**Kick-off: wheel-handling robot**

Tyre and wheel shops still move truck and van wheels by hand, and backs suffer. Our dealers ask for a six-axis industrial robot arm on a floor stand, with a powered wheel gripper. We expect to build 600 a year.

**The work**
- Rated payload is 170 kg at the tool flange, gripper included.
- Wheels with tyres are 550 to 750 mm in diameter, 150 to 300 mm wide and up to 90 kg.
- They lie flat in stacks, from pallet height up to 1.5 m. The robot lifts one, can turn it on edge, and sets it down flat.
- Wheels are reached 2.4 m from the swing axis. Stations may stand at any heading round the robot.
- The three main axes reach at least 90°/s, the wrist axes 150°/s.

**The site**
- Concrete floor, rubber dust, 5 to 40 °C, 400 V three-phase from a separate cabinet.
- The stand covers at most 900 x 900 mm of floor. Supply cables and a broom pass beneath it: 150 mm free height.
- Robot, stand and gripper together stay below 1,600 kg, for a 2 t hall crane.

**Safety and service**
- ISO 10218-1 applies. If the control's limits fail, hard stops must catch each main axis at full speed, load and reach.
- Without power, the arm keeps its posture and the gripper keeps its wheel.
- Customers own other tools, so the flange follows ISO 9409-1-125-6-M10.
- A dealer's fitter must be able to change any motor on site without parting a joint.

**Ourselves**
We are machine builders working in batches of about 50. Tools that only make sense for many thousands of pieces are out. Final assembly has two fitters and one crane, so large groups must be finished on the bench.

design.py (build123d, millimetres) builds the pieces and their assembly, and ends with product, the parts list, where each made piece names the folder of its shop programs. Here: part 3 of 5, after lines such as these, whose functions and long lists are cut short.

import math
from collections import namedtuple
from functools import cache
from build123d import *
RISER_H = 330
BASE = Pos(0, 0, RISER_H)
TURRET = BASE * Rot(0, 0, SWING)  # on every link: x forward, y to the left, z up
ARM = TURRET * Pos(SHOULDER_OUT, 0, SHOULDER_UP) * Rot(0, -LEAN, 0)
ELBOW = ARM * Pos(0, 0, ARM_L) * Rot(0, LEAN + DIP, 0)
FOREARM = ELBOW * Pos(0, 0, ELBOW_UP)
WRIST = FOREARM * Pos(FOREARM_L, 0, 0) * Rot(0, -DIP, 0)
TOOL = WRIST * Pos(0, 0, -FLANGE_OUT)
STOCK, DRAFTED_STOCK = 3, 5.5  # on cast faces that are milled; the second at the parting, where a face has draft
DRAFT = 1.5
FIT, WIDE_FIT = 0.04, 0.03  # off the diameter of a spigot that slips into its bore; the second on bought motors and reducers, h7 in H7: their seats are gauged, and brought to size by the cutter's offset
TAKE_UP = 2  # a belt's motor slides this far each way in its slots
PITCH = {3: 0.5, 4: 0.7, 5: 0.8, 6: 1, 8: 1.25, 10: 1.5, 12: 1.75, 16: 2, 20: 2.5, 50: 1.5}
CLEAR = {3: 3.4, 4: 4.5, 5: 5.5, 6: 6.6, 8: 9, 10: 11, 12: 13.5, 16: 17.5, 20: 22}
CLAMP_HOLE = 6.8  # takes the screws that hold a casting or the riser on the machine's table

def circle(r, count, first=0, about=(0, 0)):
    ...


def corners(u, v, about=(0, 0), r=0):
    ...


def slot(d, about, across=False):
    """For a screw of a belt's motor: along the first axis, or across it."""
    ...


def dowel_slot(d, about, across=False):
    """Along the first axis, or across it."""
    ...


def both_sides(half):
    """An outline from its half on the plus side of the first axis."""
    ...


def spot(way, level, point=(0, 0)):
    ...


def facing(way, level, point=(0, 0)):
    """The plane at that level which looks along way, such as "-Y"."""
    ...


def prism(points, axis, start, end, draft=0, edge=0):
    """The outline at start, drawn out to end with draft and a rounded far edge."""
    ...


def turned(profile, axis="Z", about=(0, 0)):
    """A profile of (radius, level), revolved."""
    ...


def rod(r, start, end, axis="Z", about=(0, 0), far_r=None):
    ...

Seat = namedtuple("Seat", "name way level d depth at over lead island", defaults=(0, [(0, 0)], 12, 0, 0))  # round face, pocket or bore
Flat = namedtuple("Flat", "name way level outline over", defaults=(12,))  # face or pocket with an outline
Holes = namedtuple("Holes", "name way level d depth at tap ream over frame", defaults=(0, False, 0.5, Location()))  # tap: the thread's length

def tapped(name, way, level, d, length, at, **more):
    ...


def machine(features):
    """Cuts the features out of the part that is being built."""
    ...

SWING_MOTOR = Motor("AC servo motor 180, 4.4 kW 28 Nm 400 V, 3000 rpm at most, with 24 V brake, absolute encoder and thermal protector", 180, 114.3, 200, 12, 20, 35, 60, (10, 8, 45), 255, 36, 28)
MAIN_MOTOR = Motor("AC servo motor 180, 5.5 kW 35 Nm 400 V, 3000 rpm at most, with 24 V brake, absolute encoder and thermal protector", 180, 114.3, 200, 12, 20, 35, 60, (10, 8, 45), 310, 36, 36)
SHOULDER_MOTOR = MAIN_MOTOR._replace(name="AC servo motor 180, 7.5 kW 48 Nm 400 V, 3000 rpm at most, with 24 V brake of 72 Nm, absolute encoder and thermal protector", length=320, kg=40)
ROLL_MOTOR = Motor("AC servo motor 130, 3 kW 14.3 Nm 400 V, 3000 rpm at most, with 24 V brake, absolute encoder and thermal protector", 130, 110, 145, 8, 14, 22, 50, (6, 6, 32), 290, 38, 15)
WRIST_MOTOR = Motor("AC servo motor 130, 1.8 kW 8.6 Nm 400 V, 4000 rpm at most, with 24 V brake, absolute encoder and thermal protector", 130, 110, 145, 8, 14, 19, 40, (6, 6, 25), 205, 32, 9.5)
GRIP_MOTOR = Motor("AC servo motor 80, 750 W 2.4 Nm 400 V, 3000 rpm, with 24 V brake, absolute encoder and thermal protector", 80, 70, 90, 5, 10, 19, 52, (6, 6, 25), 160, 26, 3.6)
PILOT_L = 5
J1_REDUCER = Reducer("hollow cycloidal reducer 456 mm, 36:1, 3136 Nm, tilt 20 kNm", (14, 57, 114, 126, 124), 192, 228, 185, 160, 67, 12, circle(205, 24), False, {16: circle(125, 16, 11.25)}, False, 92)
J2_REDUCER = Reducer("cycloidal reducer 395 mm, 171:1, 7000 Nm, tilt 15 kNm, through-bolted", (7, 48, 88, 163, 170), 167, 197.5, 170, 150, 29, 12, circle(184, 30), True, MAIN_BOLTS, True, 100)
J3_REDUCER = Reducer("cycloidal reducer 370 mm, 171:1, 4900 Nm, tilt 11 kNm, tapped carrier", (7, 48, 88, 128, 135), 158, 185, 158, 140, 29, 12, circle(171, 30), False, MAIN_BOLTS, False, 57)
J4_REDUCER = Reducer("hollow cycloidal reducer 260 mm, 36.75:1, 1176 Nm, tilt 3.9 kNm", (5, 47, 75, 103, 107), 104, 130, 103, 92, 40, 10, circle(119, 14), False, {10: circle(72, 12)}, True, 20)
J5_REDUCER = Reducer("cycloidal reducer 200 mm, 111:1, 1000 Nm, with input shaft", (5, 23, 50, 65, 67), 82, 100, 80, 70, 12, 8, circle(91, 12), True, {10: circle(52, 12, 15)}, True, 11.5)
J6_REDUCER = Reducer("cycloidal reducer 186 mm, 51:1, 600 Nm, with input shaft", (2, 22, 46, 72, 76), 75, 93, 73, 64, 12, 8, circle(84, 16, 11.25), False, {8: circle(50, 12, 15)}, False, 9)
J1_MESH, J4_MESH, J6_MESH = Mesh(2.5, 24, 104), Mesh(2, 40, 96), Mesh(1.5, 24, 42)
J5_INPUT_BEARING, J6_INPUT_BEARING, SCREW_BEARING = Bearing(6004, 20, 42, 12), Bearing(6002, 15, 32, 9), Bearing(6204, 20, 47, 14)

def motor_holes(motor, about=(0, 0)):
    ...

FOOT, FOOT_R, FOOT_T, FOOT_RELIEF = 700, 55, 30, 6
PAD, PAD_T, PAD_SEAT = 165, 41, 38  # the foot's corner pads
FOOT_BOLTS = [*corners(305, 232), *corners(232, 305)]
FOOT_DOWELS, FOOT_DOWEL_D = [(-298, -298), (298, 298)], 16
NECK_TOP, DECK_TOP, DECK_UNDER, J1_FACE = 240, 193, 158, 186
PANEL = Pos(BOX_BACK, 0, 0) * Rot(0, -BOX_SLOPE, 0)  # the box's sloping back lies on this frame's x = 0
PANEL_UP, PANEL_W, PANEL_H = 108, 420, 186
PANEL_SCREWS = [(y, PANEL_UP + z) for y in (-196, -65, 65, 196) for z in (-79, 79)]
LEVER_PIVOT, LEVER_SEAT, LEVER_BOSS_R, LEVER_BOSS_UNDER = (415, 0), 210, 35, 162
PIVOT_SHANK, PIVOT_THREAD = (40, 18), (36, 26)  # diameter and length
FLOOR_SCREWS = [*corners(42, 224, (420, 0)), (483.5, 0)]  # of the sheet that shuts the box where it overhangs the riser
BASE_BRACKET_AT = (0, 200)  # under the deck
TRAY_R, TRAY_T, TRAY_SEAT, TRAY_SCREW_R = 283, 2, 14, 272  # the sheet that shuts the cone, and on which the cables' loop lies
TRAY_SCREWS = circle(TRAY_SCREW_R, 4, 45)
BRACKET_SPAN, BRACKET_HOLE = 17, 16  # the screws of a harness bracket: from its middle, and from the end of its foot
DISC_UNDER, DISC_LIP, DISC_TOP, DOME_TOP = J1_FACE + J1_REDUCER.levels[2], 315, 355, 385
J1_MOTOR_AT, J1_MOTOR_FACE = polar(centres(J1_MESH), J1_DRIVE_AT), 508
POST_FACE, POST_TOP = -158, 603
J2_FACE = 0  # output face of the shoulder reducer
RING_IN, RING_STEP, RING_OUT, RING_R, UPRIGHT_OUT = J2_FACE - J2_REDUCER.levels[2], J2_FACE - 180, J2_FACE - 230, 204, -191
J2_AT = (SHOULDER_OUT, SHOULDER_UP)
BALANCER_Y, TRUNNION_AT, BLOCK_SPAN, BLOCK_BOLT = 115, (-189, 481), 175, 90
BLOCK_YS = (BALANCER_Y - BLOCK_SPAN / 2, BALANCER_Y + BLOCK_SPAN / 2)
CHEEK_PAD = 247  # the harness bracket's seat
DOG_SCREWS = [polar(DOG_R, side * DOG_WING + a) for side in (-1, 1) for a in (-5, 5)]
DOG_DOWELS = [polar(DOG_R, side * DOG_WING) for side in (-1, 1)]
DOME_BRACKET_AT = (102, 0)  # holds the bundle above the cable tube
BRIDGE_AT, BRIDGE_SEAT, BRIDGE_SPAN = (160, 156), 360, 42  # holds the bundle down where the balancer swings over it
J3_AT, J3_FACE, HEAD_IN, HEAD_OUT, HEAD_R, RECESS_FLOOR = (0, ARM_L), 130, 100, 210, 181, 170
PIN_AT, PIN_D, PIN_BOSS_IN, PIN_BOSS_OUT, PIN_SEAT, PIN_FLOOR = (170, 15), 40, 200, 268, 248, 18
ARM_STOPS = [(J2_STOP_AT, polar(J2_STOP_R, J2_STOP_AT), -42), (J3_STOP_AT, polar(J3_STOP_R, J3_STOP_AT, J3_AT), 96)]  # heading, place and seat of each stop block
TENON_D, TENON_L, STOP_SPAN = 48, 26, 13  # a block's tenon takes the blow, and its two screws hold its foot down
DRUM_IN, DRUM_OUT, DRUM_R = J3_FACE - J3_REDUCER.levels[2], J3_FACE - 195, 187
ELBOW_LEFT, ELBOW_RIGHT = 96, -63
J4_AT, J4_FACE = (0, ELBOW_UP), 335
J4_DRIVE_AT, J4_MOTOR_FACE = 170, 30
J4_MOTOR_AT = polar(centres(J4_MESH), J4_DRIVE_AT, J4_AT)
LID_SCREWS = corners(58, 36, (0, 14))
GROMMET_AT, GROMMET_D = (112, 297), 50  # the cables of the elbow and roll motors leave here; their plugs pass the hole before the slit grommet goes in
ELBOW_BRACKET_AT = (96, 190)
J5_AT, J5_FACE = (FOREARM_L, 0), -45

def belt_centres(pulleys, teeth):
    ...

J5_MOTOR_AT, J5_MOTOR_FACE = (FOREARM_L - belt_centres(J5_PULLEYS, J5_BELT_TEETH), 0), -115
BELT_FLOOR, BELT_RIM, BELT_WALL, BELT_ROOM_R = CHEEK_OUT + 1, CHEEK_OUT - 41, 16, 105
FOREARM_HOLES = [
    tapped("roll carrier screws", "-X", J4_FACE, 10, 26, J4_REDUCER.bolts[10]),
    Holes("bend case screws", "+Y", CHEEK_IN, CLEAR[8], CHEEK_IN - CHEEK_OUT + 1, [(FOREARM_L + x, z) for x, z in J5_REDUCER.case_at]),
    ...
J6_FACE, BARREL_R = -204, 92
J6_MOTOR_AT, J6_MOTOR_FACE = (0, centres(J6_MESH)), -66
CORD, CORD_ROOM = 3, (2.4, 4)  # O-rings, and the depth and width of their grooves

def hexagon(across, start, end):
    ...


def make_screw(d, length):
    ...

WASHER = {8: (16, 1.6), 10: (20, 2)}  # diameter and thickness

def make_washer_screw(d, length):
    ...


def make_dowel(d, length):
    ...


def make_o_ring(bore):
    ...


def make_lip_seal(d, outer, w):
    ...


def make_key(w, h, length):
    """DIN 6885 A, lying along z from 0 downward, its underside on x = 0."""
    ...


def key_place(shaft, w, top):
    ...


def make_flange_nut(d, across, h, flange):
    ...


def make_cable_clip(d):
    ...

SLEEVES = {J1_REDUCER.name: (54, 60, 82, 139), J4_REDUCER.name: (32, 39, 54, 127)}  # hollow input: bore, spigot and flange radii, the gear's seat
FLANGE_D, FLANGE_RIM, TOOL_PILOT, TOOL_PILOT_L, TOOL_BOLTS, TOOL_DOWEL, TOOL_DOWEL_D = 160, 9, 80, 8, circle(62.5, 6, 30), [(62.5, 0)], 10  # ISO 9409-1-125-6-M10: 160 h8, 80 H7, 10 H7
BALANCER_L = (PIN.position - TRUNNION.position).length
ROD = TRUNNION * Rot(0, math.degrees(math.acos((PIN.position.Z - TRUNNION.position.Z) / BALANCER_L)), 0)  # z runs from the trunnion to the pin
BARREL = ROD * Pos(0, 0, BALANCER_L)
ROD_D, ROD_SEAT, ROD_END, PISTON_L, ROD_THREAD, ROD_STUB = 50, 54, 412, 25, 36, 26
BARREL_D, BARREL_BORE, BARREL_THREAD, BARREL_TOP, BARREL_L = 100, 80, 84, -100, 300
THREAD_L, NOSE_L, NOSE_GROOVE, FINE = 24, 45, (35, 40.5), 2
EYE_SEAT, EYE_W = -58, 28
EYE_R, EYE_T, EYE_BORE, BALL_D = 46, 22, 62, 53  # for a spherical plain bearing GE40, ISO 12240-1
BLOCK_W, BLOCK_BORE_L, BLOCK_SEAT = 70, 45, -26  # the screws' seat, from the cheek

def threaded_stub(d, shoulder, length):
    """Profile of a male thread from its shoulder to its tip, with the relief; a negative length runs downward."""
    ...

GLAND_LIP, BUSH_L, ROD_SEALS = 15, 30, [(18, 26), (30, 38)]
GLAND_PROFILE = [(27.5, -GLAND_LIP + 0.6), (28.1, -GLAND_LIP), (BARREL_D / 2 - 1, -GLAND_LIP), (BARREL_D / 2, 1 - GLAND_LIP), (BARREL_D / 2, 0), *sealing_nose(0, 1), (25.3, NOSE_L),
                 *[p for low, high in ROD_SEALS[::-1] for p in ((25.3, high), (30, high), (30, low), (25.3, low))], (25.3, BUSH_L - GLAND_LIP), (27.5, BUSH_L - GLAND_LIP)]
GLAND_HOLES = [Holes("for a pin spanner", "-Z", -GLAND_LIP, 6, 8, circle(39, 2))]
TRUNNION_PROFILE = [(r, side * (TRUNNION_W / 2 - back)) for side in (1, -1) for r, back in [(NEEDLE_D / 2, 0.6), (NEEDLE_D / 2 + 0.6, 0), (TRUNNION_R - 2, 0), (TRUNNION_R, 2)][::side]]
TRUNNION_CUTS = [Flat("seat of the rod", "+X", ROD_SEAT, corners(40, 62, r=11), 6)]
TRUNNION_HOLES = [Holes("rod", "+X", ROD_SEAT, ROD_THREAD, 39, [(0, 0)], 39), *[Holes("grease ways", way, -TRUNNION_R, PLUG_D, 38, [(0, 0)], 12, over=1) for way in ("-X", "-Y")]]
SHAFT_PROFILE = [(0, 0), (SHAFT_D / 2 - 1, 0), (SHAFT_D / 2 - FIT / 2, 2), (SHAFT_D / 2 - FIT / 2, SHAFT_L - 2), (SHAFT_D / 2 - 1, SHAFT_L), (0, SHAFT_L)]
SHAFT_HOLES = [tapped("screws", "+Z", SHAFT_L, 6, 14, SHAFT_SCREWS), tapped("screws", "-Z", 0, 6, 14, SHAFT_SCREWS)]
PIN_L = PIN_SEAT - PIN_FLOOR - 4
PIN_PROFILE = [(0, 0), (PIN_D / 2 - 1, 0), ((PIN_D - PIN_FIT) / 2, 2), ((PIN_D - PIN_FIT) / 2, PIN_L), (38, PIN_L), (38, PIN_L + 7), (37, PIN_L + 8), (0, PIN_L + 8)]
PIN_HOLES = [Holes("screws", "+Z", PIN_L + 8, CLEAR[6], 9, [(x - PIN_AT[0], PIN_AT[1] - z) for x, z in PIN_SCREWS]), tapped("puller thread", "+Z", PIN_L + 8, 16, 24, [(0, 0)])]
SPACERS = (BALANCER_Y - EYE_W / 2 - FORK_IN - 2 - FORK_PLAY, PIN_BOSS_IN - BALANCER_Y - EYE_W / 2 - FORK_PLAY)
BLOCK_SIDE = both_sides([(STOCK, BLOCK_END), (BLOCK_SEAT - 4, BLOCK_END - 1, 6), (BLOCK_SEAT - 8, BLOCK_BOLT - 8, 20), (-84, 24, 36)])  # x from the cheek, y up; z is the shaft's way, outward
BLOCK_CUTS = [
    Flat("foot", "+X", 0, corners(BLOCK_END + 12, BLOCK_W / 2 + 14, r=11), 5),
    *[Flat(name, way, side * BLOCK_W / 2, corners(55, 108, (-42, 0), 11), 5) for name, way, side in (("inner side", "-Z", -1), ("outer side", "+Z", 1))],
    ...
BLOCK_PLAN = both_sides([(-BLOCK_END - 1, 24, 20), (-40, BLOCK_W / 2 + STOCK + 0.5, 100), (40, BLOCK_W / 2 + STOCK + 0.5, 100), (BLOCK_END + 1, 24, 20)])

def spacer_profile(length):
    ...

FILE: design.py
def make_balancer_gland():
    with BuildPart() as gland:
        add(turned(GLAND_PROFILE))
        machine(GLAND_HOLES)
    return gland.part


def make_trunnion():
    with BuildPart() as trunnion:
        add(turned(TRUNNION_PROFILE))
        machine(TRUNNION_CUTS + TRUNNION_HOLES)
    return trunnion.part


def make_trunnion_shaft():
    with BuildPart() as shaft:
        add(turned(SHAFT_PROFILE))
        machine(SHAFT_HOLES)
    return shaft.part


def make_balancer_pin():
    with BuildPart() as pin:
        add(turned(PIN_PROFILE))
        machine(PIN_HOLES)
    return pin.part


def make_spacer(length):
    with BuildPart() as spacer:
        add(turned(spacer_profile(length)))
    return spacer.part


def make_short_spacer():
    return make_spacer(SPACERS[0])


def make_long_spacer():
    return make_spacer(SPACERS[1])


@cache
def block_casting():
    with BuildPart() as block:
        add(prism(BLOCK_SIDE, "Z", -BLOCK_W, BLOCK_W))
        add(prism(BLOCK_PLAN, "X", STOCK + 1, -100, DRAFT), mode=Mode.INTERSECT)
    return block.part


def make_bearing_block():
    with BuildPart() as block:
        add(block_casting())
        machine(BLOCK_CUTS)
    return block.part


def make_eye_bearing_ring():
    with BuildPart() as outer:
        Cylinder(EYE_BORE / 2, EYE_T)
        Sphere(BALL_D / 2 + 0.05, mode=Mode.SUBTRACT)
    return outer.part


def make_eye_bearing_ball():
    with BuildPart() as ball:
        Sphere(BALL_D / 2)
        Box(BALL_D, BALL_D, EYE_W, mode=Mode.INTERSECT)
        Cylinder(PIN_D / 2, BALL_D, mode=Mode.SUBTRACT)
    return ball.part


def make_filling_valve():
    with BuildPart() as valve:
        add(rod(5, -12, 0))
        add(hexagon(17, 0, 6))
        add(rod(4.5, 6, 14))
    return valve.part


def make_pressure_gauge():
    with BuildPart() as gauge:
        add(rod(5, -12, 0))
        add(hexagon(17, 0, 5))
        add(turned([(0, 5), (12.5, 5), (12.5, 18), (11, 18), (11, 17), (0, 17)]))
    return gauge.part


def make_burst_plug():
    with BuildPart() as plug:
        add(rod(5, -12, 0))
        add(hexagon(17, 0, 5))
        add([rod(2, -12, -1), rod(2, 0, 5)], mode=Mode.SUBTRACT)
    return plug.part


BELLOWS_FOLDS, BELLOWS_START = 12, ROD_SEAT + 6
BELLOWS_END = BALANCER_L + BARREL_TOP - BARREL_L


def make_bellows():
    first, last = BELLOWS_START + 16, BELLOWS_END - GLAND_LIP - 4
    folds = [((30 if k % 2 else 40) + 10 * k / (2 * BELLOWS_FOLDS), first + (last - first) * k / (2 * BELLOWS_FOLDS)) for k in range(2 * BELLOWS_FOLDS)]
    small, large = 0.975 * ROD_D / 2, 0.975 * BARREL_D / 2  # the cuffs, stretched over the rod and the gland
    inside = [(small, BELLOWS_START), (small, BELLOWS_START + 10), *folds, (large, last), (large, BELLOWS_END)]
    with BuildPart() as bellows:
        add(turned([*inside, *[(r + 2, z) for r, z in inside[::-1]]]))
    return bellows.part


# ---------------------------------------------------------------- stops of J1, J2 and J3
# If the controller's limit fails, each stop takes its axis from full speed, reach and load by a piece of mild steel that yields, and is changed afterwards.
# The cups have room for their whole stroke: the long one takes 16.1 degrees of J2, with 19 free behind the rear stop, and the short one 6.6 of J3, with 9 free behind the folded stop.
# Polyurethane buffers take a run-in at set-up speed without harm.
# J1 brings 6.3 kJ: the dog throws the lever against a lug, and its nose then bends at the root with 7 kNm, through up to 65 degrees: 8 kJ, with 125 kN at most on the lever.
# J2 brings 3.8 kJ and J3 0.9 kJ, and the falling arm adds 1.5 and 0.3: a cup folds up with 100 kN, the long one by 62 mm (6.2 kJ), the short one by 21 (2.1 kJ).
LEVER_L, LEVER_T, LEVER_SWING, LEVER_BORE, LEVER_R = 76, 30, 33, 46, 36
LEVER_POST, LEVER_POST_H = 42, 86  # lever and post are one piece
LEVER_POST_PLAN = corners(LEVER_POST / 2, LEVER_POST / 2, (-LEVER_L, 0), 14)
LEVER_PLAN = both_sides([(LEVER_R, LEVER_R, LEVER_R - 0.5), (-20, LEVER_R, 60), (-56, LEVER_POST / 2, 20), (-LEVER_L - LEVER_POST / 2, LEVER_POST / 2, 14)])
LEVER_CUTS = [Seat("pivot's bore", "-Z", 0, LEVER_BORE, LEVER_T + 0.5, over=1, lead=1), tapped("flag screw", "+Z", LEVER_POST_H, 5, 14, [(-LEVER_L, 0)])]
PIVOT_SHOULDER, PIVOT_HEAD = (LEVER_BORE - 0.1, LEVER_T + 0.5), (68, 12)  # the lever's faces are milled and kept free of paint, and it has 0.5 of end play under the thick head
PIVOT_TOP = PIVOT_SHOULDER[1] + PIVOT_HEAD[1]
PIVOT_PROFILE = [(0, PIVOT_TOP), (PIVOT_HEAD[0] / 2 - 6, PIVOT_TOP), (PIVOT_HEAD[0] / 2, PIVOT_TOP - 5), (PIVOT_HEAD[0] / 2, PIVOT_SHOULDER[1]), (PIVOT_SHOULDER[0] / 2, PIVOT_SHOULDER[1]), (PIVOT_SHOULDER[0] / 2, 0),
                 ((PIVOT_SHANK[0] - 2 * FIT) / 2, 0), ((PIVOT_SHANK[0] - 2 * FIT) / 2, 2 - PIVOT_SHANK[1]), (PIVOT_SHANK[0] / 2 - 1, 1 - PIVOT_SHANK[1]),
                 *threaded_stub(PIVOT_THREAD[0], 1 - PIVOT_SHANK[1], -PIVOT_THREAD[1]), (0, 1 - PIVOT_SHANK[1] - PIVOT_THREAD[1])]
PIVOT_HOLES = [Holes("for a pin spanner", "+Z", PIVOT_TOP, 8, 8, circle(15, 2))]
FLAG_UP = 45
FLAG_PLAN, FLAG_T = corners(21, 10, (-11, 0), 4), 3
FLAG_HOLES = [Holes("screw", "+Z", FLAG_T, CLEAR[5], FLAG_T + 1, [(0, 0)])]
DOG_T, DOG_SINK = 45, 13
DOG_DOWEL_HOLE = 16.1  # the dowels are tight in the turret only: any dog, a spare one too, slips over both
DOG_PLAN = both_sides([(233, 131, 6), (263, 131, 10), (291, 60, 8), (272, 48, 12), (272, 20, 8), (378, 10, 6)])  # two wings for the screws and dowels, and the nose between them
DOG_HOLES = [Seat("counterbores", "-Z", 0, 20, DOG_SINK, DOG_SCREWS, 1), Holes("screws", "-Z", DOG_SINK, CLEAR[12], DOG_T - DOG_SINK + 1, DOG_SCREWS),
             Holes("dowels", "+Z", DOG_T, DOG_DOWEL_HOLE, 30.5, DOG_DOWELS, ream=True)]  # blind, so that the dowels are shut in
STOP_BLOCK, STOP_FOOT, STOP_FLANK = (55, 36, 56), (56, 10), 18  # along the radius, across its middle, high; the foot's width and height; the flanks' angle, at which a cup meets its lug squarely as it folds
CUP_D, CUP_WALL, CUP_FLOOR, CUP_LENGTHS = 40, 3, 4, (95, 35)  # on J2 and on J3
BUFFER_T, LUG_BUFFER = 5, (28, 10)
STOP_FOOT_PLAN = corners(STOP_BLOCK[0] / 2, STOP_FOOT[0] / 2, r=4)
STOP_BLOCK_PLAN = both_sides([(x, STOP_BLOCK[1] / 2 + x * math.tan(math.radians(STOP_FLANK)), 2) for x in (-STOP_BLOCK[0] / 2, STOP_BLOCK[0] / 2)])
STOP_BLOCK_CUTS = [Seat("counterbores", "+Z", STOP_BLOCK[2], 20, 13, circle(STOP_SPAN, 2), 1), Holes("screws", "+Z", STOP_BLOCK[2] - 13, CLEAR[12], STOP_BLOCK[2] + TENON_L - 12, circle(STOP_SPAN, 2))]
STOP_BLOCK_HOLES = [tapped("cups", way, 0, 8, 9, [(0, STOP_BLOCK[2] - CUP_D / 2)], frame=Pos(0, side * STOP_BLOCK[1] / 2, 0) * Rot(0, 0, side * STOP_FLANK)) for way, side in (("+Y", 1), ("-Y", -1))]


def make_plate(points, thickness, features=(), windows=()):
    with BuildPart() as plate:
        add(prism(points, "Z", 0, thickness))
        for window in windows:
            add(prism(window, "Z", 0, thickness), mode=Mode.SUBTRACT)
        machine(features)
    return plate.part


def make_stop_lever():
    with BuildPart() as lever:
        add(prism(LEVER_PLAN, "Z", 0, LEVER_T))
        add(prism(LEVER_POST_PLAN, "Z", LEVER_T, LEVER_POST_H))
        machine(LEVER_CUTS)
    return lever.part


def make_stop_flag():
    return make_plate(FLAG_PLAN, FLAG_T, FLAG_HOLES)


def make_lever_pivot():
    with BuildPart() as pivot:
        add(turned(PIVOT_PROFILE))
        machine(PIVOT_HOLES)
    return pivot.part


def make_stop_dog():
    return make_plate(DOG_PLAN, DOG_T, DOG_HOLES)


def make_stop_block():
    with BuildPart() as block:
        add(prism(STOP_FOOT_PLAN, "Z", 0, STOP_FOOT[1]))
        add(prism(STOP_BLOCK_PLAN, "Z", STOP_FOOT[1], STOP_BLOCK[2]))
        add(rod((TENON_D - FIT) / 2, -TENON_L, 0))
        machine(STOP_BLOCK_CUTS + STOP_BLOCK_HOLES)
    return block.part


def cup_profile(length):
    r = CUP_D / 2
    return [(CLEAR[8] / 2, 0), (r - 0.5, 0), (r, 0.5), (r, length), (r - CUP_WALL, length), (r - CUP_WALL, CUP_FLOOR), (CLEAR[8] / 2, CUP_FLOOR)]


def make_crush_cup(length):
    with BuildPart() as cup:
        add(turned(cup_profile(length)))
    return cup.part


def make_long_crush_cup():
    return make_crush_cup(CUP_LENGTHS[0])


def make_short_crush_cup():
    return make_crush_cup(CUP_LENGTHS[1])


def make_buffer(d, t, stud, stud_l):
    with BuildPart() as buffer:
        add(turned([(0, -stud_l), (stud / 2 - 1, -stud_l), (stud / 2, 1 - stud_l), (stud / 2, 0), (d / 2, 0), (d / 2, t, 2), (0, t)]))
    return buffer.part


# ---------------------------------------------------------------- connector plate, lid and brackets
PLATE_T, GASKET_T = 4, 2
PLATE = BASE * PANEL * facing("+X", GASKET_T, (0, PANEL_UP)).location
PLATE_PLAN = corners(PANEL_W / 2, PANEL_H / 2, r=10)
SOCKETS_AT = [(-105, 0), (160, 0), (100, 0)]  # power of J1 to J3, power of the wrist and the gripper, encoders
SOCKET_HOLES, SOCKET_WINDOW, SOCKET_HALF = (16, 65), (17.5, 56), 60  # size 24B: screws on 32 x 130, cut-out 35 x 112, hood 120 long
SOCKET_SCREWS = [p for at in SOCKETS_AT for p in corners(*SOCKET_HOLES, at)]
SOCKET_WINDOWS = [corners(*SOCKET_WINDOW, at, 3) for at in SOCKETS_AT]
BOARD, BOARD_T, BOARD_UP, BOARD_PLUG = (110, 90), 1.6, 12, (46, 0)  # the encoders' back-up cells
CELLS_AT = [(-16, 22), (-16, -22)]
CELL_PEGS = [(x + side * 23.24, y - side * 6) for x, y in CELLS_AT for side in (1, -1)]  # of the AA holders
BOARD_SCREWS = corners(BOARD[0] / 2 - 5, BOARD[1] / 2 - 5)
PLATE_SCREWS = [(y, z - PANEL_UP) for y, z in PANEL_SCREWS]
PLATE_HOLES = [Holes("screws", "+Z", PLATE_T, CLEAR[6], PLATE_T + 1, PLATE_SCREWS), Holes("board's spacers", "+Z", PLATE_T, CLEAR[3], PLATE_T + 1, BOARD_SCREWS), Holes("sockets", "+Z", PLATE_T, 4, PLATE_T + 2, SOCKET_SCREWS, PLATE_T + 2)]
GASKET_HOLES, GASKET_WINDOW = [Holes("screws", "+Z", GASKET_T, 7, GASKET_T + 1, PLATE_SCREWS)], corners(182, 66, r=15)
FLOOR_PLAN, FLOOR_T, LEADS_AT = corners(68, 231, (422, 0), 4), 3, (430, -170)
FLOOR_HOLES = [Holes("screws", "+Z", FLOOR_T, CLEAR[5], FLOOR_T + 1, FLOOR_SCREWS), Holes("cable gland", "+Z", FLOOR_T, 50.5, FLOOR_T + 1, [LEADS_AT])]
TRAY_HOLES = [Holes("screws", "+Z", TRAY_T, CLEAR[5], TRAY_T + 1, TRAY_SCREWS)]
LID_PLAN, LID_T = corners(68, 46, (0, 14), 8), 2
LID_HOLES = [Holes("screws", "+Z", LID_T, CLEAR[5], LID_T + 1, LID_SCREWS)]

# A bent strip: its middle line in (x, z), thickness, width, and holes as (leg, from the leg's start, across, diameter).
Strip = namedtuple("Strip", "path t width holes")
TIE_HOLES = (28, 52)
TURRET_BRACKET = Strip([(0, 1.5), (46, 1.5), (102, 57.5), (212, 57.5)], 3, 68, [(0, 18, -21, 9), (0, 18, 21, 9), *[(1, s, y, 5) for s in TIE_HOLES for y in (-20, 20)], *[(2, s, y, 7) for s in (22, 90) for y in (-24, 24)]])
BRACKET = Strip([(0, 1.5), (48, 1.5), (48, 80)], 3, 64, [*[(0, BRACKET_HOLE, y, 6.6) for y in (-BRACKET_SPAN, BRACKET_SPAN)], (1, 24, 0, 7), (1, 66, 0, 7)])
SADDLE = Strip([(0, 1), (22, 1), (32, 11), (60, 11), (70, 1), (92, 1)], 2, 44, [(0, 10, 0, 6.6), (4, 12, 0, 6.6)])
BRIDGE_H, BRIDGE_L = 46, 104
BRIDGE = Strip([(0, 1), (21, 1), (29, BRIDGE_H + 1), (75, BRIDGE_H + 1), (83, 1), (BRIDGE_L, 1)], 2, 24, [(0, BRIDGE_L / 2 - BRIDGE_SPAN, 0, 6.6), (4, BRIDGE_L / 2 + BRIDGE_SPAN - 83, 0, 6.6)])


def make_strip(strip):
    path = [Vector(*p) for p in strip.path]
    ways = [(b - a).normalized() for a, b in zip(path, path[1:])]
    normals = [Vector(-w.Y, w.X) for w in ways]
    sides = []
    for side in (1, -1):
        edge = [tuple(path[0] + normals[0] * (side * strip.t / 2))[:2]]
        for p, before, after, way in zip(path[1:], normals, normals[1:], ways[1:]):
            inner = side * before.dot(way) > 0
            edge.append((*tuple(p + (before + after) * (side * strip.t / 2 / (1 + before.dot(after))))[:2], strip.t * (1 if inner else 2)))
        sides.append([*edge, tuple(path[-1] + normals[-1] * (side * strip.t / 2))[:2]])
    with BuildPart() as part:
        add(prism(sides[0] + sides[1][::-1], "Y", -strip.width / 2, strip.width / 2))
        for leg, along, across, d in strip.holes:
            at = path[leg] + ways[leg] * along
            with Locations(Plane((at.X, across, at.Y), z_dir=(normals[leg].X, 0, normals[leg].Y))):
                Cylinder(d / 2, 2 * strip.t, mode=Mode.SUBTRACT)
    return part.part


def make_turret_bracket():
    return make_strip(TURRET_BRACKET)


def make_harness_bracket():
    return make_strip(BRACKET)


def make_harness_saddle():
    return make_strip(SADDLE)


def make_bundle_bridge():
    return make_strip(BRIDGE)


def make_connector_plate():
    return make_plate(PLATE_PLAN, PLATE_T, PLATE_HOLES, SOCKET_WINDOWS)


def make_plate_gasket():
    return make_plate(PLATE_PLAN, GASKET_T, GASKET_HOLES, [GASKET_WINDOW])


def make_box_floor():
    return make_plate(FLOOR_PLAN, FLOOR_T, FLOOR_HOLES)


def make_loop_tray():
    with BuildPart() as tray:
        add(rod(TRAY_R, 0, TRAY_T))
        machine(TRAY_HOLES)
    return tray.part


def make_elbow_lid():
    return make_plate(LID_PLAN, LID_T, LID_HOLES)


def make_grommet():
    with BuildPart() as grommet:
        add(turned([(15, -15, 1), (GROMMET_D / 2, -15, 1), (GROMMET_D / 2, 0), (GROMMET_D / 2 + 3, 0), (GROMMET_D / 2 + 3, 3, 1), (15, 3, 1)]))
    return grommet.part


def make_battery_board():
    return make_plate(corners(BOARD[0] / 2, BOARD[1] / 2), BOARD_T, [Holes("screws", "+Z", BOARD_T, 3.2, BOARD_T + 1, BOARD_SCREWS), Holes("pegs", "+Z", BOARD_T, 2.64, BOARD_T + 1, CELL_PEGS)])


def make_board_spacer():
    with BuildPart() as spacer:
        add(hexagon(5.5, 0, BOARD_UP))
        Hole(1.5)
    return spacer.part


def make_socket():
    """Bulkhead housing of a heavy-duty connector, with its insert and two latches."""
    with BuildPart() as socket:
        add(prism(corners(21.7, SOCKET_HALF + 10, r=3), "Z", 0, 4))
        add(prism(corners(21.7, SOCKET_HALF, r=5), "Z", 4, 26))
        add(prism(corners(17, SOCKET_WINDOW[1] - 1, r=2), "Z", -14, 0))
        machine([Holes("screws", "+Z", 4, CLEAR[4], 4, corners(*SOCKET_HOLES))])
        for end in (1, -1):
            latch = [(end * (SOCKET_HALF + y), z, 2) for y, z in ((-21, 10), (-7, 10), (-1, 26), (15, 34), (11, 44), (-7, 36), (-13, 48), (-23, 44), (-17, 26))]
            add([prism(latch, "X", side * 21, side * 25) - prism(corners(22.2, SOCKET_HALF + 14), "Z", 26, 60) for side in (1, -1)])
    return socket.part


def make_hood():
    with BuildPart() as hood:
        add(prism(corners(21.7, SOCKET_HALF, r=6), "Z", 26, 104, 2, 6))
        add(hexagon(36, 104, 116))
        add(turned([(0, 116), (17, 116), (17, 132, 6), (0, 132)]))
    return hood.part


# ---------------------------------------------------------------- riser
TOP_T, TUBE, TUBE_WALL, LEG_AT, SOLE, SOLE_T, GUSSET_T = 25, 100, 6, 296, 176, 15, 8
TOP_UNDER = RISER_H - TOP_T + 2  # the pads for the foot are milled 2 deep after welding
LEG_L, BEAM_L = TOP_UNDER - SOLE_T, 2 * LEG_AT - TUBE
TOP_PLAN, TOP_WINDOW = corners(FOOT / 2 + 2, FOOT / 2 + 2, r=12), corners(190, 190, r=80)
TOP_CUTS = [Flat("pad", "+Z", RISER_H - TOP_UNDER, corners(PAD / 2 + 14, PAD / 2 + 14, p, 11), 3) for p in corners((FOOT - PAD) / 2, (FOOT - PAD) / 2)]
TOP_HOLES = [Holes("foot bolts", "+Z", TOP_T, 20, TOP_T + 5, FOOT_BOLTS, TOP_T + 5), Holes("foot dowels", "+Z", TOP_T, FOOT_DOWEL_D, TOP_T + 1, FOOT_DOWELS, ream=True)]
TOP_CLAMPING = [Holes("clamping holes", "+Z", TOP_T, CLAMP_HOLE, TOP_T + 1, corners(220, 120))]
ANCHORS = [(-68, 50), (50, -68)]
SOLE_PLAN, SOLE_HOLES = corners(SOLE / 2, SOLE / 2, r=6), [Holes("anchors", "+Z", SOLE_T, 18, SOLE_T + 1, ANCHORS), Holes("drain", "+Z", SOLE_T, 16, SOLE_T + 1, [(0, 0)])]
GUSSET_PLAN = [(8, 0), (34, 0), (34, 14), (12, 108), (0, 108), (0, 8)]


def make_box_tube(length):
    with BuildPart() as tube:
        with BuildSketch():
            RectangleRounded(TUBE, TUBE, 2 * TUBE_WALL)
            RectangleRounded(TUBE - 2 * TUBE_WALL, TUBE - 2 * TUBE_WALL, TUBE_WALL, mode=Mode.SUBTRACT)
        extrude(amount=length)
    return tube.part


def make_anchor():
    with BuildPart() as anchor:
        add(turned([(0, 0), (8, 0), (8, 68), (6, 70), (0, 70)]))
    return anchor.part


def make_riser_leg():
    return make_box_tube(LEG_L)


def make_riser_beam():
    return make_box_tube(BEAM_L)


def make_riser_top():
    return make_plate(TOP_PLAN, TOP_T, TOP_CLAMPING + TOP_CUTS + TOP_HOLES, [TOP_WINDOW])


def make_riser_sole():
    return make_plate(SOLE_PLAN, SOLE_T, SOLE_HOLES)


def make_riser_gusset():
    return make_plate(GUSSET_PLAN, GUSSET_T)


# ---------------------------------------------------------------- gripper: z = 0 on the tool flange, the beams along y
ADAPTER, ADAPTER_T = (200, 260), 20
BEAM_W, BEAM_H, BEAM_HALF, BEAM_AT = 50, 70, 635, 75
BEAM_UNDER = -ADAPTER_T - BEAM_H
ADAPTER_SCREWS = corners(BEAM_AT, 115) + corners(BEAM_AT + 10, 85)
ADAPTER_DOWELS, GRIPPER_DOWEL = corners(BEAM_AT, 55), (8, 24)  # dowels in the adapter and the end plates keep the rails parallel
RAIL_HALF, RAIL_W, RAIL_H, CARRIAGE_H, CARRIAGE_L = 566, 23, 24, 36, 116  # roller guide 25, low and long
RAIL_SCREWS = [60 * k for k in range(-9, 10)]
RAIL_SHOULDER = 3  # each rail is pushed against a milled shoulder
CLIPS_AT = (160, 310)  # along the beam: the clips that take the pull off the motor's plugs
END_T, SCREW_Z, LEAD = 20, -68, 5
GRIP_PULLEYS, GRIP_BELT_TEETH = (24, 72), 100
GRIP_MOTOR_AT = (0, SCREW_Z + belt_centres(GRIP_PULLEYS, GRIP_BELT_TEETH))
END_SCREWS = [(x, -ADAPTER_T - BEAM_H / 2 + z) for x in (-BEAM_AT, BEAM_AT) for z in (-18, 18)]
END_DOWELS = [(x, -ADAPTER_T - BEAM_H / 2) for x in (-BEAM_AT, BEAM_AT)]
# The screw's bearing at the drive end is clamped, by a retainer inside and a lock nut outside
FLOAT, RETAINER_T, RETAINER_BORE, LOCK_SPACER, LOCK_NUT = 2, 4, 39, 7, 6
RETAINER_PLAN, RETAINER_SCREWS = corners(30, 30, (0, SCREW_Z), 8), corners(21, 21, (0, SCREW_Z))
RETAINER_HOLES = [Holes("screws", "+Z", RETAINER_T, CLEAR[5], RETAINER_T + 1, RETAINER_SCREWS), Holes("way of the screw", "+Z", RETAINER_T, RETAINER_BORE, RETAINER_T + 1, [(0, SCREW_Z)])]
JAW_AT, JAW_T, JAW_TOP = 500, 15, BEAM_UNDER - CARRIAGE_H
JAW_OPEN, BUMPER_L, BUMPER_W = 10, 36, 22
BUMPER_AT = JAW_AT + CARRIAGE_L / 2 + JAW_OPEN + BUMPER_L / 2
CARRIAGE_SCREWS = [p for x in (-BEAM_AT, BEAM_AT) for p in corners(17.5, 25, (x, 0))]
NUT_AT, NUT_BLOCK_T = -48, 30  # from the jaw's middle
NUT_SCREWS, NUT_BLOCK_SCREWS = circle(25.5, 4, 45), [(-26, NUT_AT), (26, NUT_AT)]
POST_W, POST_IN, POST_OUT, POST_L = 90, -17, 38, 260  # so long that a tyre 300 wide stays 20 below the cables' loop
POST_SCREWS = corners(28, 22, (0, 12))
FINGER = (62, 75)  # out from the post, high
FINGER_SCREWS = [(x, FINGER[1] / 2 + z - POST_L) for x in (-24, 24) for z in (-22, 0, 22)]
POST_RECESS, FINGER_RECESS = 15, 4
# The pads take the wheel in the middle of its tread, and nothing on the jaw stands before them: a wheel is lifted from a stack and set down flat.
# Their shallow V centres it, and their ribs sink into the rubber
GRIP_PAD_T, GRIP_PAD_H, GRIP_PAD_VEE = 12, FINGER[1] - 0.6, 5  # thick in the middle, high, degrees each side
GRIP_PAD_EDGE = GRIP_PAD_T + POST_W / 2 * math.tan(math.radians(GRIP_PAD_VEE))
GRIP_PAD_SECTION = [(POST_W / 2, 0), (POST_W / 2, GRIP_PAD_EDGE), (0, GRIP_PAD_T), (-POST_W / 2, GRIP_PAD_EDGE), (-POST_W / 2, 0)]
GROOVE_W, GROOVE_PITCH, GROOVE_FLOOR, GRIP_PAD_SEAT = 10, 14, 10, 5
GRIP_PAD_SCREWS = corners(12, GROOVE_PITCH)
GRIP_PAD_GROOVES = [Flat("groove", "+Z", GROOVE_FLOOR, corners(POST_W / 2 + GROOVE_W, GROOVE_W / 2, (0, GROOVE_PITCH * k))) for k in range(-2, 3)]
GRIP_PAD_HOLES = [Seat("counterbores", "+Z", GROOVE_FLOOR, 9.5, GROOVE_FLOOR - GRIP_PAD_SEAT, GRIP_PAD_SCREWS, 1), Holes("screws", "+Z", GRIP_PAD_SEAT, CLEAR[5], GRIP_PAD_SEAT + 1, GRIP_PAD_SCREWS)]
# A strap below ties the finger to the post. With the keeper above, it boxes the pad in and takes the wheel's weight off the pad's screws.
STRAP_T, STRAP_TIP = 4, POST_IN - FINGER[0] - 7
STRAP_SCREWS = [(x, y) for y in (24, -25, -72) for x in (-36, 36)]
JAW_SHUT = math.floor(JAW_AT + POST_IN - FINGER[0] - GRIP_PAD_EDGE)
ADAPTER_CUTS = [
    Seat("face round the pilot", "+Z", 6, 350, 6, island=TOOL_PILOT - FIT, over=1),
    Seat("counterbores", "-Z", -ADAPTER_T, 22, 12, TOOL_BOLTS, 1),
    Holes("flange screws", "+Z", 0, CLEAR[10], ADAPTER_T + 1, TOOL_BOLTS),
    Holes("beam screws", "+Z", 0, CLEAR[10], ADAPTER_T + 1, ADAPTER_SCREWS),
    Holes("beam dowel", "+Z", 0, GRIPPER_DOWEL[0], ADAPTER_T + 1, ADAPTER_DOWELS[:1], ream=True),
    Holes("way to the grease plug", "+Z", 6, 20, ADAPTER_T + 7, [(0, 0)]),
]
# The pilot centres the adapter, and the flange's dowel clocks it in a radial slot. One dowel places the gripper lengthwise; the other three lie in slots along the beams
ADAPTER_SLOTS = [
    Flat("slot for the flange's dowel", "+Z", -ADAPTER_T - 0.5, dowel_slot(TOOL_DOWEL_D, TOOL_DOWEL[0]), ADAPTER_T + 1),
    *[Flat("slot for a beam's dowel", "+Z", -ADAPTER_T - 0.5, dowel_slot(GRIPPER_DOWEL[0], p, True), ADAPTER_T + 1) for p in ADAPTER_DOWELS[1:]],
]
BEAM_CUTS = [Flat("rail seat", "-Z", 0, corners(BEAM_W / 2, BEAM_HALF + 24, (BEAM_W / 2 - RAIL_W / 2, 0), 11), RAIL_SHOULDER + 1)]
BEAM_HOLES = [
    tapped("adapter screws", "+Z", BEAM_H, 10, 26, [(x - BEAM_AT, y) for x, y in ADAPTER_SCREWS if x > 0]),
    tapped("clip screws", "+Z", BEAM_H, 6, 10, [(0, y) for y in CLIPS_AT]),
    Holes("adapter dowels", "+Z", BEAM_H, GRIPPER_DOWEL[0], 14, [(0, y) for x, y in ADAPTER_DOWELS if x > 0], ream=True),
    *[Holes("end plate dowels", way, side * BEAM_HALF, GRIPPER_DOWEL[0], 14, [(0, BEAM_H / 2)], ream=True) for way, side in (("+Y", 1), ("-Y", -1))],
    tapped("rail screws", "-Z", 0, 6, 15, [(0, y) for y in RAIL_SCREWS]),
    tapped("bumper screws", "-Z", 0, 6, 15, [(0, -BUMPER_AT), (0, BUMPER_AT)]),
    *[tapped("end plate screws", way, level, 10, 26, [(0, z - BEAM_UNDER) for x, z in END_SCREWS if x > 0]) for way, level in (("+Y", BEAM_HALF), ("-Y", -BEAM_HALF))],
]
IDLE_PLAN = corners(100, 42, (0, -ADAPTER_T - 42), 4)  # end plates lie in (x, z), the side toward the beams on top
DRIVE_PLAN = [(100, -ADAPTER_T, 4), (65, -ADAPTER_T, 8), (65, 116, 8), (-65, 116, 8), (-65, -ADAPTER_T, 8), (-100, -ADAPTER_T, 4),
              (-100, -104, 4), (-65, -104, 8), (-65, -150, 8), (65, -150, 8), (65, -104, 8), (100, -104, 4)]
# A cover shuts in the belt and both pulleys; the drive's end plate closes its back, also below the beams, where the large pulley stands out
GRIP_COVER, GRIP_COVER_LIP, GRIP_COVER_H, GRIP_COVER_T = (63.3, 116.5), 131, 50, 1.5  # half its width and height, half its height over the lips, its depth and its sheet
GRIP_COVER_AT, GRIP_COVER_SCREWS = (0, -17), (45, 124)
GRIP_COVER_HOLES = [Holes("screws", "+Z", GRIP_COVER_T, CLEAR[5], GRIP_COVER_T + 1, corners(*GRIP_COVER_SCREWS))]


def end_plate_cuts(deep):
    return [Seat("bearing seat", "+Z", END_T, SCREW_BEARING.outer, deep, [(0, SCREW_Z)], 1, 0.5), Seat("way of the screw", "+Z", END_T - deep, 40, END_T - deep + 0.5, [(0, SCREW_Z)], 1),
            Holes("screws", "+Z", END_T, CLEAR[10], END_T + 1, END_SCREWS), Holes("dowels", "+Z", END_T, GRIPPER_DOWEL[0], END_T + 1, END_DOWELS, ream=True)]


IDLE_CUTS = end_plate_cuts(SCREW_BEARING.w + FLOAT)
DRIVE_CUTS = [*end_plate_cuts(SCREW_BEARING.w), tapped("retainer screws", "+Z", END_T, 5, 14, RETAINER_SCREWS), tapped("cover screws", "-Z", 0, 5, 12, corners(*GRIP_COVER_SCREWS, GRIP_COVER_AT)),
              Seat("room for the motor's pilot", "+Z", END_T, GRIP_MOTOR.pilot + 2 * TAKE_UP + 1, PILOT_L + 1, [GRIP_MOTOR_AT], 1),
              Seat("way of the motor's shaft", "+Z", END_T - PILOT_L - 1, 32, END_T - PILOT_L - 0.5, [GRIP_MOTOR_AT], 1), *[Flat("slot", "+Z", -0.5, slot(6, p, True), END_T + 1) for p in motor_holes(GRIP_MOTOR, GRIP_MOTOR_AT)]]
JAW_PLAN = corners(100, 66, r=5)
JAW_HOLES = [Holes(name, "+Z", JAW_T, CLEAR[d], JAW_T + 1, at) for name, d, at in (("carriage screws", 6, CARRIAGE_SCREWS), ("nut block screws", 8, NUT_BLOCK_SCREWS), ("post screws", 10, POST_SCREWS))]
NUT_BLOCK_PLAN = corners(40, (SCREW_Z + 32 - JAW_TOP) / 2, (0, (JAW_TOP - SCREW_Z + 32) / 2))  # about the screw's axis
NUT_BLOCK_CUTS = [Seat("nut's bore", "+Z", NUT_BLOCK_T, 40, NUT_BLOCK_T + 0.5, over=1, lead=0.5), tapped("nut screws", "+Z", NUT_BLOCK_T, 6, 14, NUT_SCREWS)]
NUT_BLOCK_HOLES = [tapped("screws", "-Y", JAW_TOP - SCREW_Z, 8, 18, [(x, NUT_BLOCK_T / 2) for x, _ in NUT_BLOCK_SCREWS])]
POST_SIDE = [(POST_IN - 14, 0), (POST_IN - 14, -12), (POST_IN, -48, 30), (POST_IN, -POST_L), (POST_OUT, -POST_L, 8), (POST_OUT, -48, 30), (POST_OUT + 18, -12), (POST_OUT + 18, 0)]
POST_CUTS = [Flat("recess", "+Y", POST_OUT - POST_RECESS, corners(33, 78, (0, 86 - POST_L), 7), POST_RECESS + 1)]
POST_HOLES = [tapped("screws", "+Z", 0, 10, 26, POST_SCREWS), Holes("finger screws", "+Y", POST_OUT - POST_RECESS, CLEAR[8], POST_OUT - POST_RECESS - POST_IN + 1, FINGER_SCREWS),
              tapped("strap screws", "-Z", -POST_L, 5, 14, STRAP_SCREWS[:2])]
FINGER_CUTS = [Flat("recess", way, side * (POST_W / 2 - FINGER_RECESS), corners(27, 26, (-FINGER[0] / 2, FINGER[1] / 2 + 3), 7), FINGER_RECESS + 1) for way, side in (("+X", 1), ("-X", -1))]

FINGER_HOLES = [
    tapped("screws", "+Y", 0, 8, 18, [(x, z + POST_L) for x, z in FINGER_SCREWS]),
    tapped("pad screws", "-Y", -FINGER[0], 5, 14, [(x, FINGER[1] / 2 + z) for x, z in GRIP_PAD_SCREWS]),
    *[tapped(name, way, level, 5, 14, [(x, y - POST_IN) for x, y in STRAP_SCREWS[2:]]) for name, way, level in (("strap screws", "-Z", 0), ("keeper screws", "+Z", FINGER[1]))],
]
STRAP_PLAN, KEEPER_PLAN = (corners(POST_W / 2, (back - STRAP_TIP) / 2, (0, (back + STRAP_TIP) / 2), 3) for back in (POST_OUT - 5, POST_IN - 1))
STRAP_HOLES, KEEPER_HOLES = ([Holes("screws", "+Z", STRAP_T, CLEAR[5], STRAP_T + 1, at)] for at in (STRAP_SCREWS, STRAP_SCREWS[2:]))
BUMPER_CUTS = [Seat("counterbore", "+Z", RAIL_H, 11, 9, over=1), Holes("screw", "+Z", RAIL_H - 9, CLEAR[6], RAIL_H - 8, [(0, 0)])]


def make_gripper_adapter():
    with BuildPart() as adapter:
        add(prism(corners(ADAPTER[0] / 2, ADAPTER[1] / 2), "Z", -ADAPTER_T, 6))
        machine(ADAPTER_CUTS + ADAPTER_SLOTS)
    return adapter.part


def make_gripper_beam():
    with BuildPart() as beam:
        add(prism(corners(BEAM_W / 2, BEAM_HALF), "Z", -RAIL_SHOULDER, BEAM_H))
        machine(BEAM_CUTS + BEAM_HOLES)
    return beam.part


def make_drive_end_plate():
    return make_plate(DRIVE_PLAN, END_T, DRIVE_CUTS)


def make_idle_end_plate():
    return make_plate(IDLE_PLAN, END_T, IDLE_CUTS)


def make_grip_belt_cover():
    """Folded from sheet, with welded corners and a lip at each end."""
    with BuildPart() as cover:
        add(prism(corners(*GRIP_COVER, r=4), "Z", 0, GRIP_COVER_H, edge=3))
        add(prism(corners(GRIP_COVER[0], GRIP_COVER_LIP, r=4), "Z", 0, GRIP_COVER_T))
        add(prism(corners(GRIP_COVER[0] - GRIP_COVER_T, GRIP_COVER[1] - GRIP_COVER_T, r=2.5), "Z", 0, GRIP_COVER_H - GRIP_COVER_T, edge=1.5), mode=Mode.SUBTRACT)
        machine(GRIP_COVER_HOLES)
    return cover.part


def make_jaw_plate():
    return make_plate(JAW_PLAN, JAW_T, JAW_HOLES)


def make_nut_block():
    return make_plate(NUT_BLOCK_PLAN, NUT_BLOCK_T, NUT_BLOCK_CUTS + NUT_BLOCK_HOLES)


def make_jaw_post():
    with BuildPart() as post:
        add(prism(POST_SIDE, "X", -POST_W / 2, POST_W / 2))
        machine(POST_CUTS + POST_HOLES)
    return post.part


def make_jaw_finger():
    with BuildPart() as finger:
        Box(POST_W, *FINGER, align=(Align.CENTER, Align.MAX, Align.MIN))
        machine(FINGER_CUTS + FINGER_HOLES)
    return finger.part


def make_jaw_strap():
    return make_plate(STRAP_PLAN, STRAP_T, STRAP_HOLES)


def make_pad_keeper():
    return make_plate(KEEPER_PLAN, STRAP_T, KEEPER_HOLES)


def make_bearing_retainer():
    return make_plate(RETAINER_PLAN, RETAINER_T, RETAINER_HOLES)


def make_grip_pad():
    with BuildPart() as pad:
        add(prism(GRIP_PAD_SECTION, "Y", -GRIP_PAD_H / 2, GRIP_PAD_H / 2))
        machine(GRIP_PAD_GROOVES + GRIP_PAD_HOLES)
    return pad.part


def make_jaw_bumper():
    return make_plate(corners(BUMPER_W / 2, BUMPER_L / 2), RAIL_H, BUMPER_CUTS)


def rail_section(play):
    w, n, h = RAIL_W / 2 + play, RAIL_W / 2 - 3 + play, RAIL_H
    half = [(w, -play), (w, 0.45 * h - play), (n, 0.58 * h - play), (n, 0.68 * h + play), (w, 0.8 * h + play), (w, h - 1 + play), (w - 1, h + play)]
    return [*half, *[(-x, z) for x, z in half[::-1]]]


def make_rail():
    with BuildPart() as rail:
        add(prism(rail_section(0), "Y", -RAIL_HALF, RAIL_HALF))
        with Locations(*[(0, y, RAIL_H) for y in RAIL_SCREWS]):
            CounterBoreHole(3.5, 5.5, 9)
    return rail.part


def make_carriage():
    with BuildPart() as carriage:
        add(prism(corners(24, 40), "Z", 5.5, CARRIAGE_H))
        add(prism(corners(23, CARRIAGE_L / 2), "Z", 6, CARRIAGE_H - 2))
        add(prism(rail_section(0.05), "Y", -CARRIAGE_L, CARRIAGE_L), mode=Mode.SUBTRACT)
        add([rod(3, CARRIAGE_H - 12, CARRIAGE_H, about=p) for p in corners(17.5, 25)], mode=Mode.SUBTRACT)
    return carriage.part


SCREW_END, LOCK_NUT_AT = BEAM_HALF + END_T + 36, BEAM_HALF + SCREW_BEARING.w + LOCK_SPACER


def make_ball_screw():
    with BuildPart() as screw:
        add(turned([(0, -BEAM_HALF - 15), (10, -BEAM_HALF - 15), (10, -BEAM_HALF), (12.5, -BEAM_HALF), (12.5, BEAM_HALF), (10, BEAM_HALF), (10, BEAM_HALF + END_T + 8), (8.5, BEAM_HALF + END_T + 8), (8.5, SCREW_END), (0, SCREW_END)]))
        add(make_key(5, 5, 20).moved(key_place(17, 5, SCREW_END - 4)), mode=Mode.SUBTRACT)
        add(rod(3, SCREW_END - 17, SCREW_END), mode=Mode.SUBTRACT)
    return screw.part


def make_ball_nut():
    with BuildPart() as nut:
        add(turned([(12.55, -42), (20 - FIT / 2, -42), (20 - FIT / 2, 0), (31, 0), (31, 10), (12.55, 10)]))
        add([rod(CLEAR[6] / 2, 0, 10, about=p) for p in NUT_SCREWS], mode=Mode.SUBTRACT)
    return nut.part


# ---------------------------------------------------------------- listing the pieces
IRON, CAST_ALLOY, ALLOY, MILD, C45 = "ductile iron", "aluminium A356", "aluminium 6061-T6", "mild steel S235", "steel C45"
GEAR_STEEL, TOUGH, SHAFT_STEEL, S355, ACETAL = "case-hardening steel 16MnCr5", "alloy steel 42CrMo4", "hardened shaft steel", "structural steel S355", "acetal (POM)"
ORANGE, BLACK, CREAM, GREY, RUBBER = "#ee8410 paint", "black paint", "#e4e0d3 paint", "grey paint", "black rubber"
Copy = namedtuple("Copy", "name piece body place height")
PIECES, COPIES = {}, []


def put(piece, entry, shape, places):
    """Lists a piece, and gives its copies at their places."""
    PIECES[piece] = entry if "bought" in entry else {"folder": piece.lower().replace(" ", "_"), **entry}
    height = shape.bounding_box(optimal=False).size.Z
    COPIES.extend(Copy(f"{piece}-{k}", piece, body, place, height) for k, (body, place) in enumerate(places, 1))
    return [place * shape for _, place in places]


def made(material, finish, *threads):
    return {"material": material, "finish": finish, **({"threads": list(threads)} if threads else {})}


def bought(name, finish="steel", *threads, **more):
    return {"bought": name, "finish": finish, **({"threads": list(threads)} if threads else {}), **more}


def weighing(kg):
    return {"grams": round(1000 * kg)} if kg else {}


def soft(name, material="rubber NBR"):
    return bought(name, RUBBER, material=material)


def thread(d, start, end, at=(0, 0), male=False, way="Z", pitch=0):
    return {"male": male, "d": d, "pitch": pitch or PITCH.get(d, FINE), "from": list(spot(way, start, at)), "to": list(spot(way, end, at))}


def on(body, frame, way="+Z", level=0, at=((0, 0),), turn=0):
    """Places on a body, with their z along way."""
    return [(body, frame * facing(way, level, p).location * Rot(0, 0, turn)) for p in at]


def over(body, frame, features, name, height=0):
    """Places at that height over the holes of that name."""
    found = [f for f in features if f.name == name]
    return [p for f in found for p in on(body, frame * f.frame, f.way, f.level + (height if f.way[0] == "+" else -height), f.at)]


def screws(piece, d, length, places, finish="blackened steel"):
    """Class 12.9; each goes in with a thread locker that also seals, which is not listed."""
    return put(piece, bought(f"ISO4762 M{d}x{length}", finish), make_screw(d, length), places)


def washer_screws(piece, d, length, places):
    """For the joints in aluminium that carry the wrist and the gripper: the washer brings the pressure under the head down to 175 MPa."""
    t = WASHER[d][1]
    entry = bought(f"socket head screw M{d} x {length}, class 10.9, with captive washer {WASHER[d][0]} x {t:g}, DIN 6900", "blackened steel", thread(d, 0, t - length, male=True))
    return put(piece, entry, make_washer_screw(d, length), places)


def dowels(piece, d, length, places):
    return put(piece, bought(f"ISO2338 {d}x{length}"), make_dowel(d, length), places)


def flange_nuts(piece, d, places):
    size = {5: (8, 5, 11.8), 8: (13, 8, 17.9)}[d]
    return put(piece, bought(f"serrated flange nut M{d}, class 8, zinc plated, DIN 6923", "zinc steel", thread(d, 0, size[1])), make_flange_nut(d, *size), places)


def o_rings(piece, bore, places):
    return put(piece, soft(f"ORING {bore:g}x{CORD}"), make_o_ring(bore), places)


def lip_seals(piece, d, outer, w, places):
    return put(piece, soft(f"rotary shaft seal {d} x {outer} x {w}, type A, FKM", "rubber FKM"), make_lip_seal(d, outer, w), places)


def clips(piece, d, places):
    return put(piece, bought(f"rubber-lined P-clip {d} mm, M6", "zinc steel"), make_cable_clip(d), places)


def keys(piece, size, places):
    return put(piece, bought("parallel key DIN 6885 A {} x {} x {}".format(*size)), make_key(*size), places)


def aimed(frame, other, teeth=0):
    """The frame turned so that a tooth points at the other; with teeth, so that a gap does."""
    p = (frame.inverse() * other).position
    return frame * Rot(0, 0, math.degrees(math.atan2(p.Y, p.X)) + (180 / teeth if teeth else 0))


def frame_at(frame, way, level, at=(0, 0), turn=0):
    return on("", frame, way, level, [at], turn)[0][1]


# ---------------------------------------------------------------- where the drives sit
Gearing = namedtuple("Gearing", "label reducer case_body case carrier_body carrier")
G1 = Gearing("Swing", J1_REDUCER, "turret", frame_at(TURRET, "+Z", J1_FACE), "base", frame_at(BASE, "+Z", J1_FACE))
G2 = Gearing("Shoulder", J2_REDUCER, "turret", frame_at(TURRET, "-Y", J2_FACE, J2_AT), "lower arm", frame_at(ARM, "-Y", J2_FACE))
G3 = Gearing("Elbow", J3_REDUCER, "elbow", frame_at(ELBOW, "-Y", J3_FACE), "lower arm", frame_at(ARM, "-Y", J3_FACE, J3_AT))
G4 = Gearing("Roll", J4_REDUCER, "elbow", frame_at(ELBOW, "-X", J4_FACE, J4_AT), "forearm", frame_at(FOREARM, "-X", J4_FACE))
G5 = Gearing("Bend", J5_REDUCER, "forearm", frame_at(FOREARM, "-Y", J5_FACE, J5_AT), "wrist", frame_at(WRIST, "-Y", J5_FACE))
G6 = Gearing("Turn", J6_REDUCER, "wrist", frame_at(WRIST, "+Z", J6_FACE), "tool", frame_at(WRIST, "+Z", J6_FACE))

Servo = namedtuple("Servo", "label motor body flange rotor_body rotor plug_turn", defaults=(0,))


def servo(label, motor, body, flange, rotor_body, gearing=None, mesh=None, plug_turn=0):
    return Servo(label, motor, body, flange, rotor_body, aimed(flange, gearing.case, mesh.pinion) if mesh else flange, plug_turn)


M1 = servo("Swing", SWING_MOTOR, "turret", frame_at(TURRET, "+Z", J1_MOTOR_FACE, J1_MOTOR_AT, 180), "swing rotor", G1, J1_MESH)
M2 = servo("Shoulder", SHOULDER_MOTOR, "turret", frame_at(TURRET, "-Y", RING_OUT, J2_AT, 180), "shoulder rotor")
M3 = servo("Main", MAIN_MOTOR, "elbow", frame_at(ELBOW, "-Y", DRUM_OUT, turn=-90), "elbow rotor")
M4 = servo("Roll", ROLL_MOTOR, "elbow", frame_at(ELBOW, "-X", J4_MOTOR_FACE, J4_MOTOR_AT), "roll rotor", G4, J4_MESH)
M5 = servo("Wrist", WRIST_MOTOR, "forearm", frame_at(FOREARM, "+Y", J5_MOTOR_FACE, J5_MOTOR_AT, 90), "bend rotor", plug_turn=90)
M6 = servo("Wrist", WRIST_MOTOR, "wrist", frame_at(WRIST, "+Z", J6_MOTOR_FACE, J6_MOTOR_AT, 90), "turn rotor", G6, J6_MESH)
M7 = servo("Grip", GRIP_MOTOR, "tool", frame_at(TOOL, "-Y", BEAM_HALF, GRIP_MOTOR_AT, -90), "grip rotor", plug_turn=180)
SERVOS = (M1, M2, M3, M4, M5, M6, M7)
SWING_INPUT, ROLL_INPUT, TURN_INPUT = aimed(G1.case, M1.flange), aimed(G4.case, M4.flange), aimed(G6.case, M6.flange)
SWING_GEAR, ROLL_GEAR = (frame * Pos(0, 0, SLEEVES[r.name][3]) for frame, r in ((SWING_INPUT, J1_REDUCER), (ROLL_INPUT, J4_REDUCER)))
BEND_BELT_W, BEND_PULLEY_END, GRIP_BELT_W, GRIP_PULLEY_END = 25, -172, 15, SCREW_END + 3
BALL_SCREW = frame_at(TOOL, "+Y", 0, (0, SCREW_Z))
GRIPPER_ENDS = (TOOL, TOOL * Rot(0, 0, 180))
JAWS = [(body, end * Pos(0, JAW_AT, 0)) for body, end in zip(("left jaw", "right jaw"), GRIPPER_ENDS)]
END_PLATES = [frame_at(end, "-Y", BEAM_HALF + END_T) for end in GRIPPER_ENDS]
BEAMS = [end * Pos(BEAM_AT, 0, BEAM_UNDER) for end in GRIPPER_ENDS]
POST_TOP_Z = JAW_TOP - JAW_T
FINGER_Z = POST_TOP_Z - POST_L
BLOCKS = [frame_at(TURRET, way, y, (POST_FACE, TRUNNION_AT[1])) for way, y in zip(("-Y", "+Y"), BLOCK_YS)]
HUB = ROD * Plane((0, 0, 0), x_dir=(0, 0, 1), z_dir=(0, 1, 0)).location
GLAND = BARREL * Pos(0, 0, BARREL_TOP - BARREL_L)
NOSES = [GLAND, frame_at(BARREL, "-Z", BARREL_TOP)]
PIN_TIP = frame_at(ARM, "+Y", PIN_SEAT - PIN_L, PIN_AT)
STOP_BLOCKS = [frame_at(ARM, "-Y", level, at, heading) for heading, at, level in ARM_STOPS]
CUPS = [over("lower arm", block, STOP_BLOCK_HOLES, "cups") for block in STOP_BLOCKS]
LEVER = frame_at(BASE, "+Z", LEVER_SEAT, LEVER_PIVOT)
COVER = frame_at(FOREARM, "-Y", BELT_RIM)
BOARD_AT = frame_at(PLATE, "-Z", -BOARD_UP)
BRACKETS = on("base", BASE, "-Z", DECK_UNDER - STOCK, [BASE_BRACKET_AT], 90) + on("turret", TURRET, "+Z", DOME_TOP, [DOME_BRACKET_AT], 180) + on("elbow", ELBOW, "+Y", ELBOW_LEFT, [ELBOW_BRACKET_AT], -90)
SIDES = [Rot(0, 0, 90 * k) for k in range(4)]
STOP_FLAG = frame_at(LEVER, "+Z", LEVER_POST_H + FLAG_UP, (-LEVER_L, 0))
BRACKET_ON_CHEEK = frame_at(TURRET, "+Y", CHEEK_PAD, (-30, 403))
RETAINER = END_PLATES[0] * Pos(0, 0, END_T)


def turned_by(places, *turns):
    return [(body, place * Rot(0, 0, turn)) for (body, place), turn in zip(places, turns)]


BUNDLE_CLIP = turned_by(over("forearm", FOREARM, FOREARM_HOLES, "clip screw"), -90)[0]
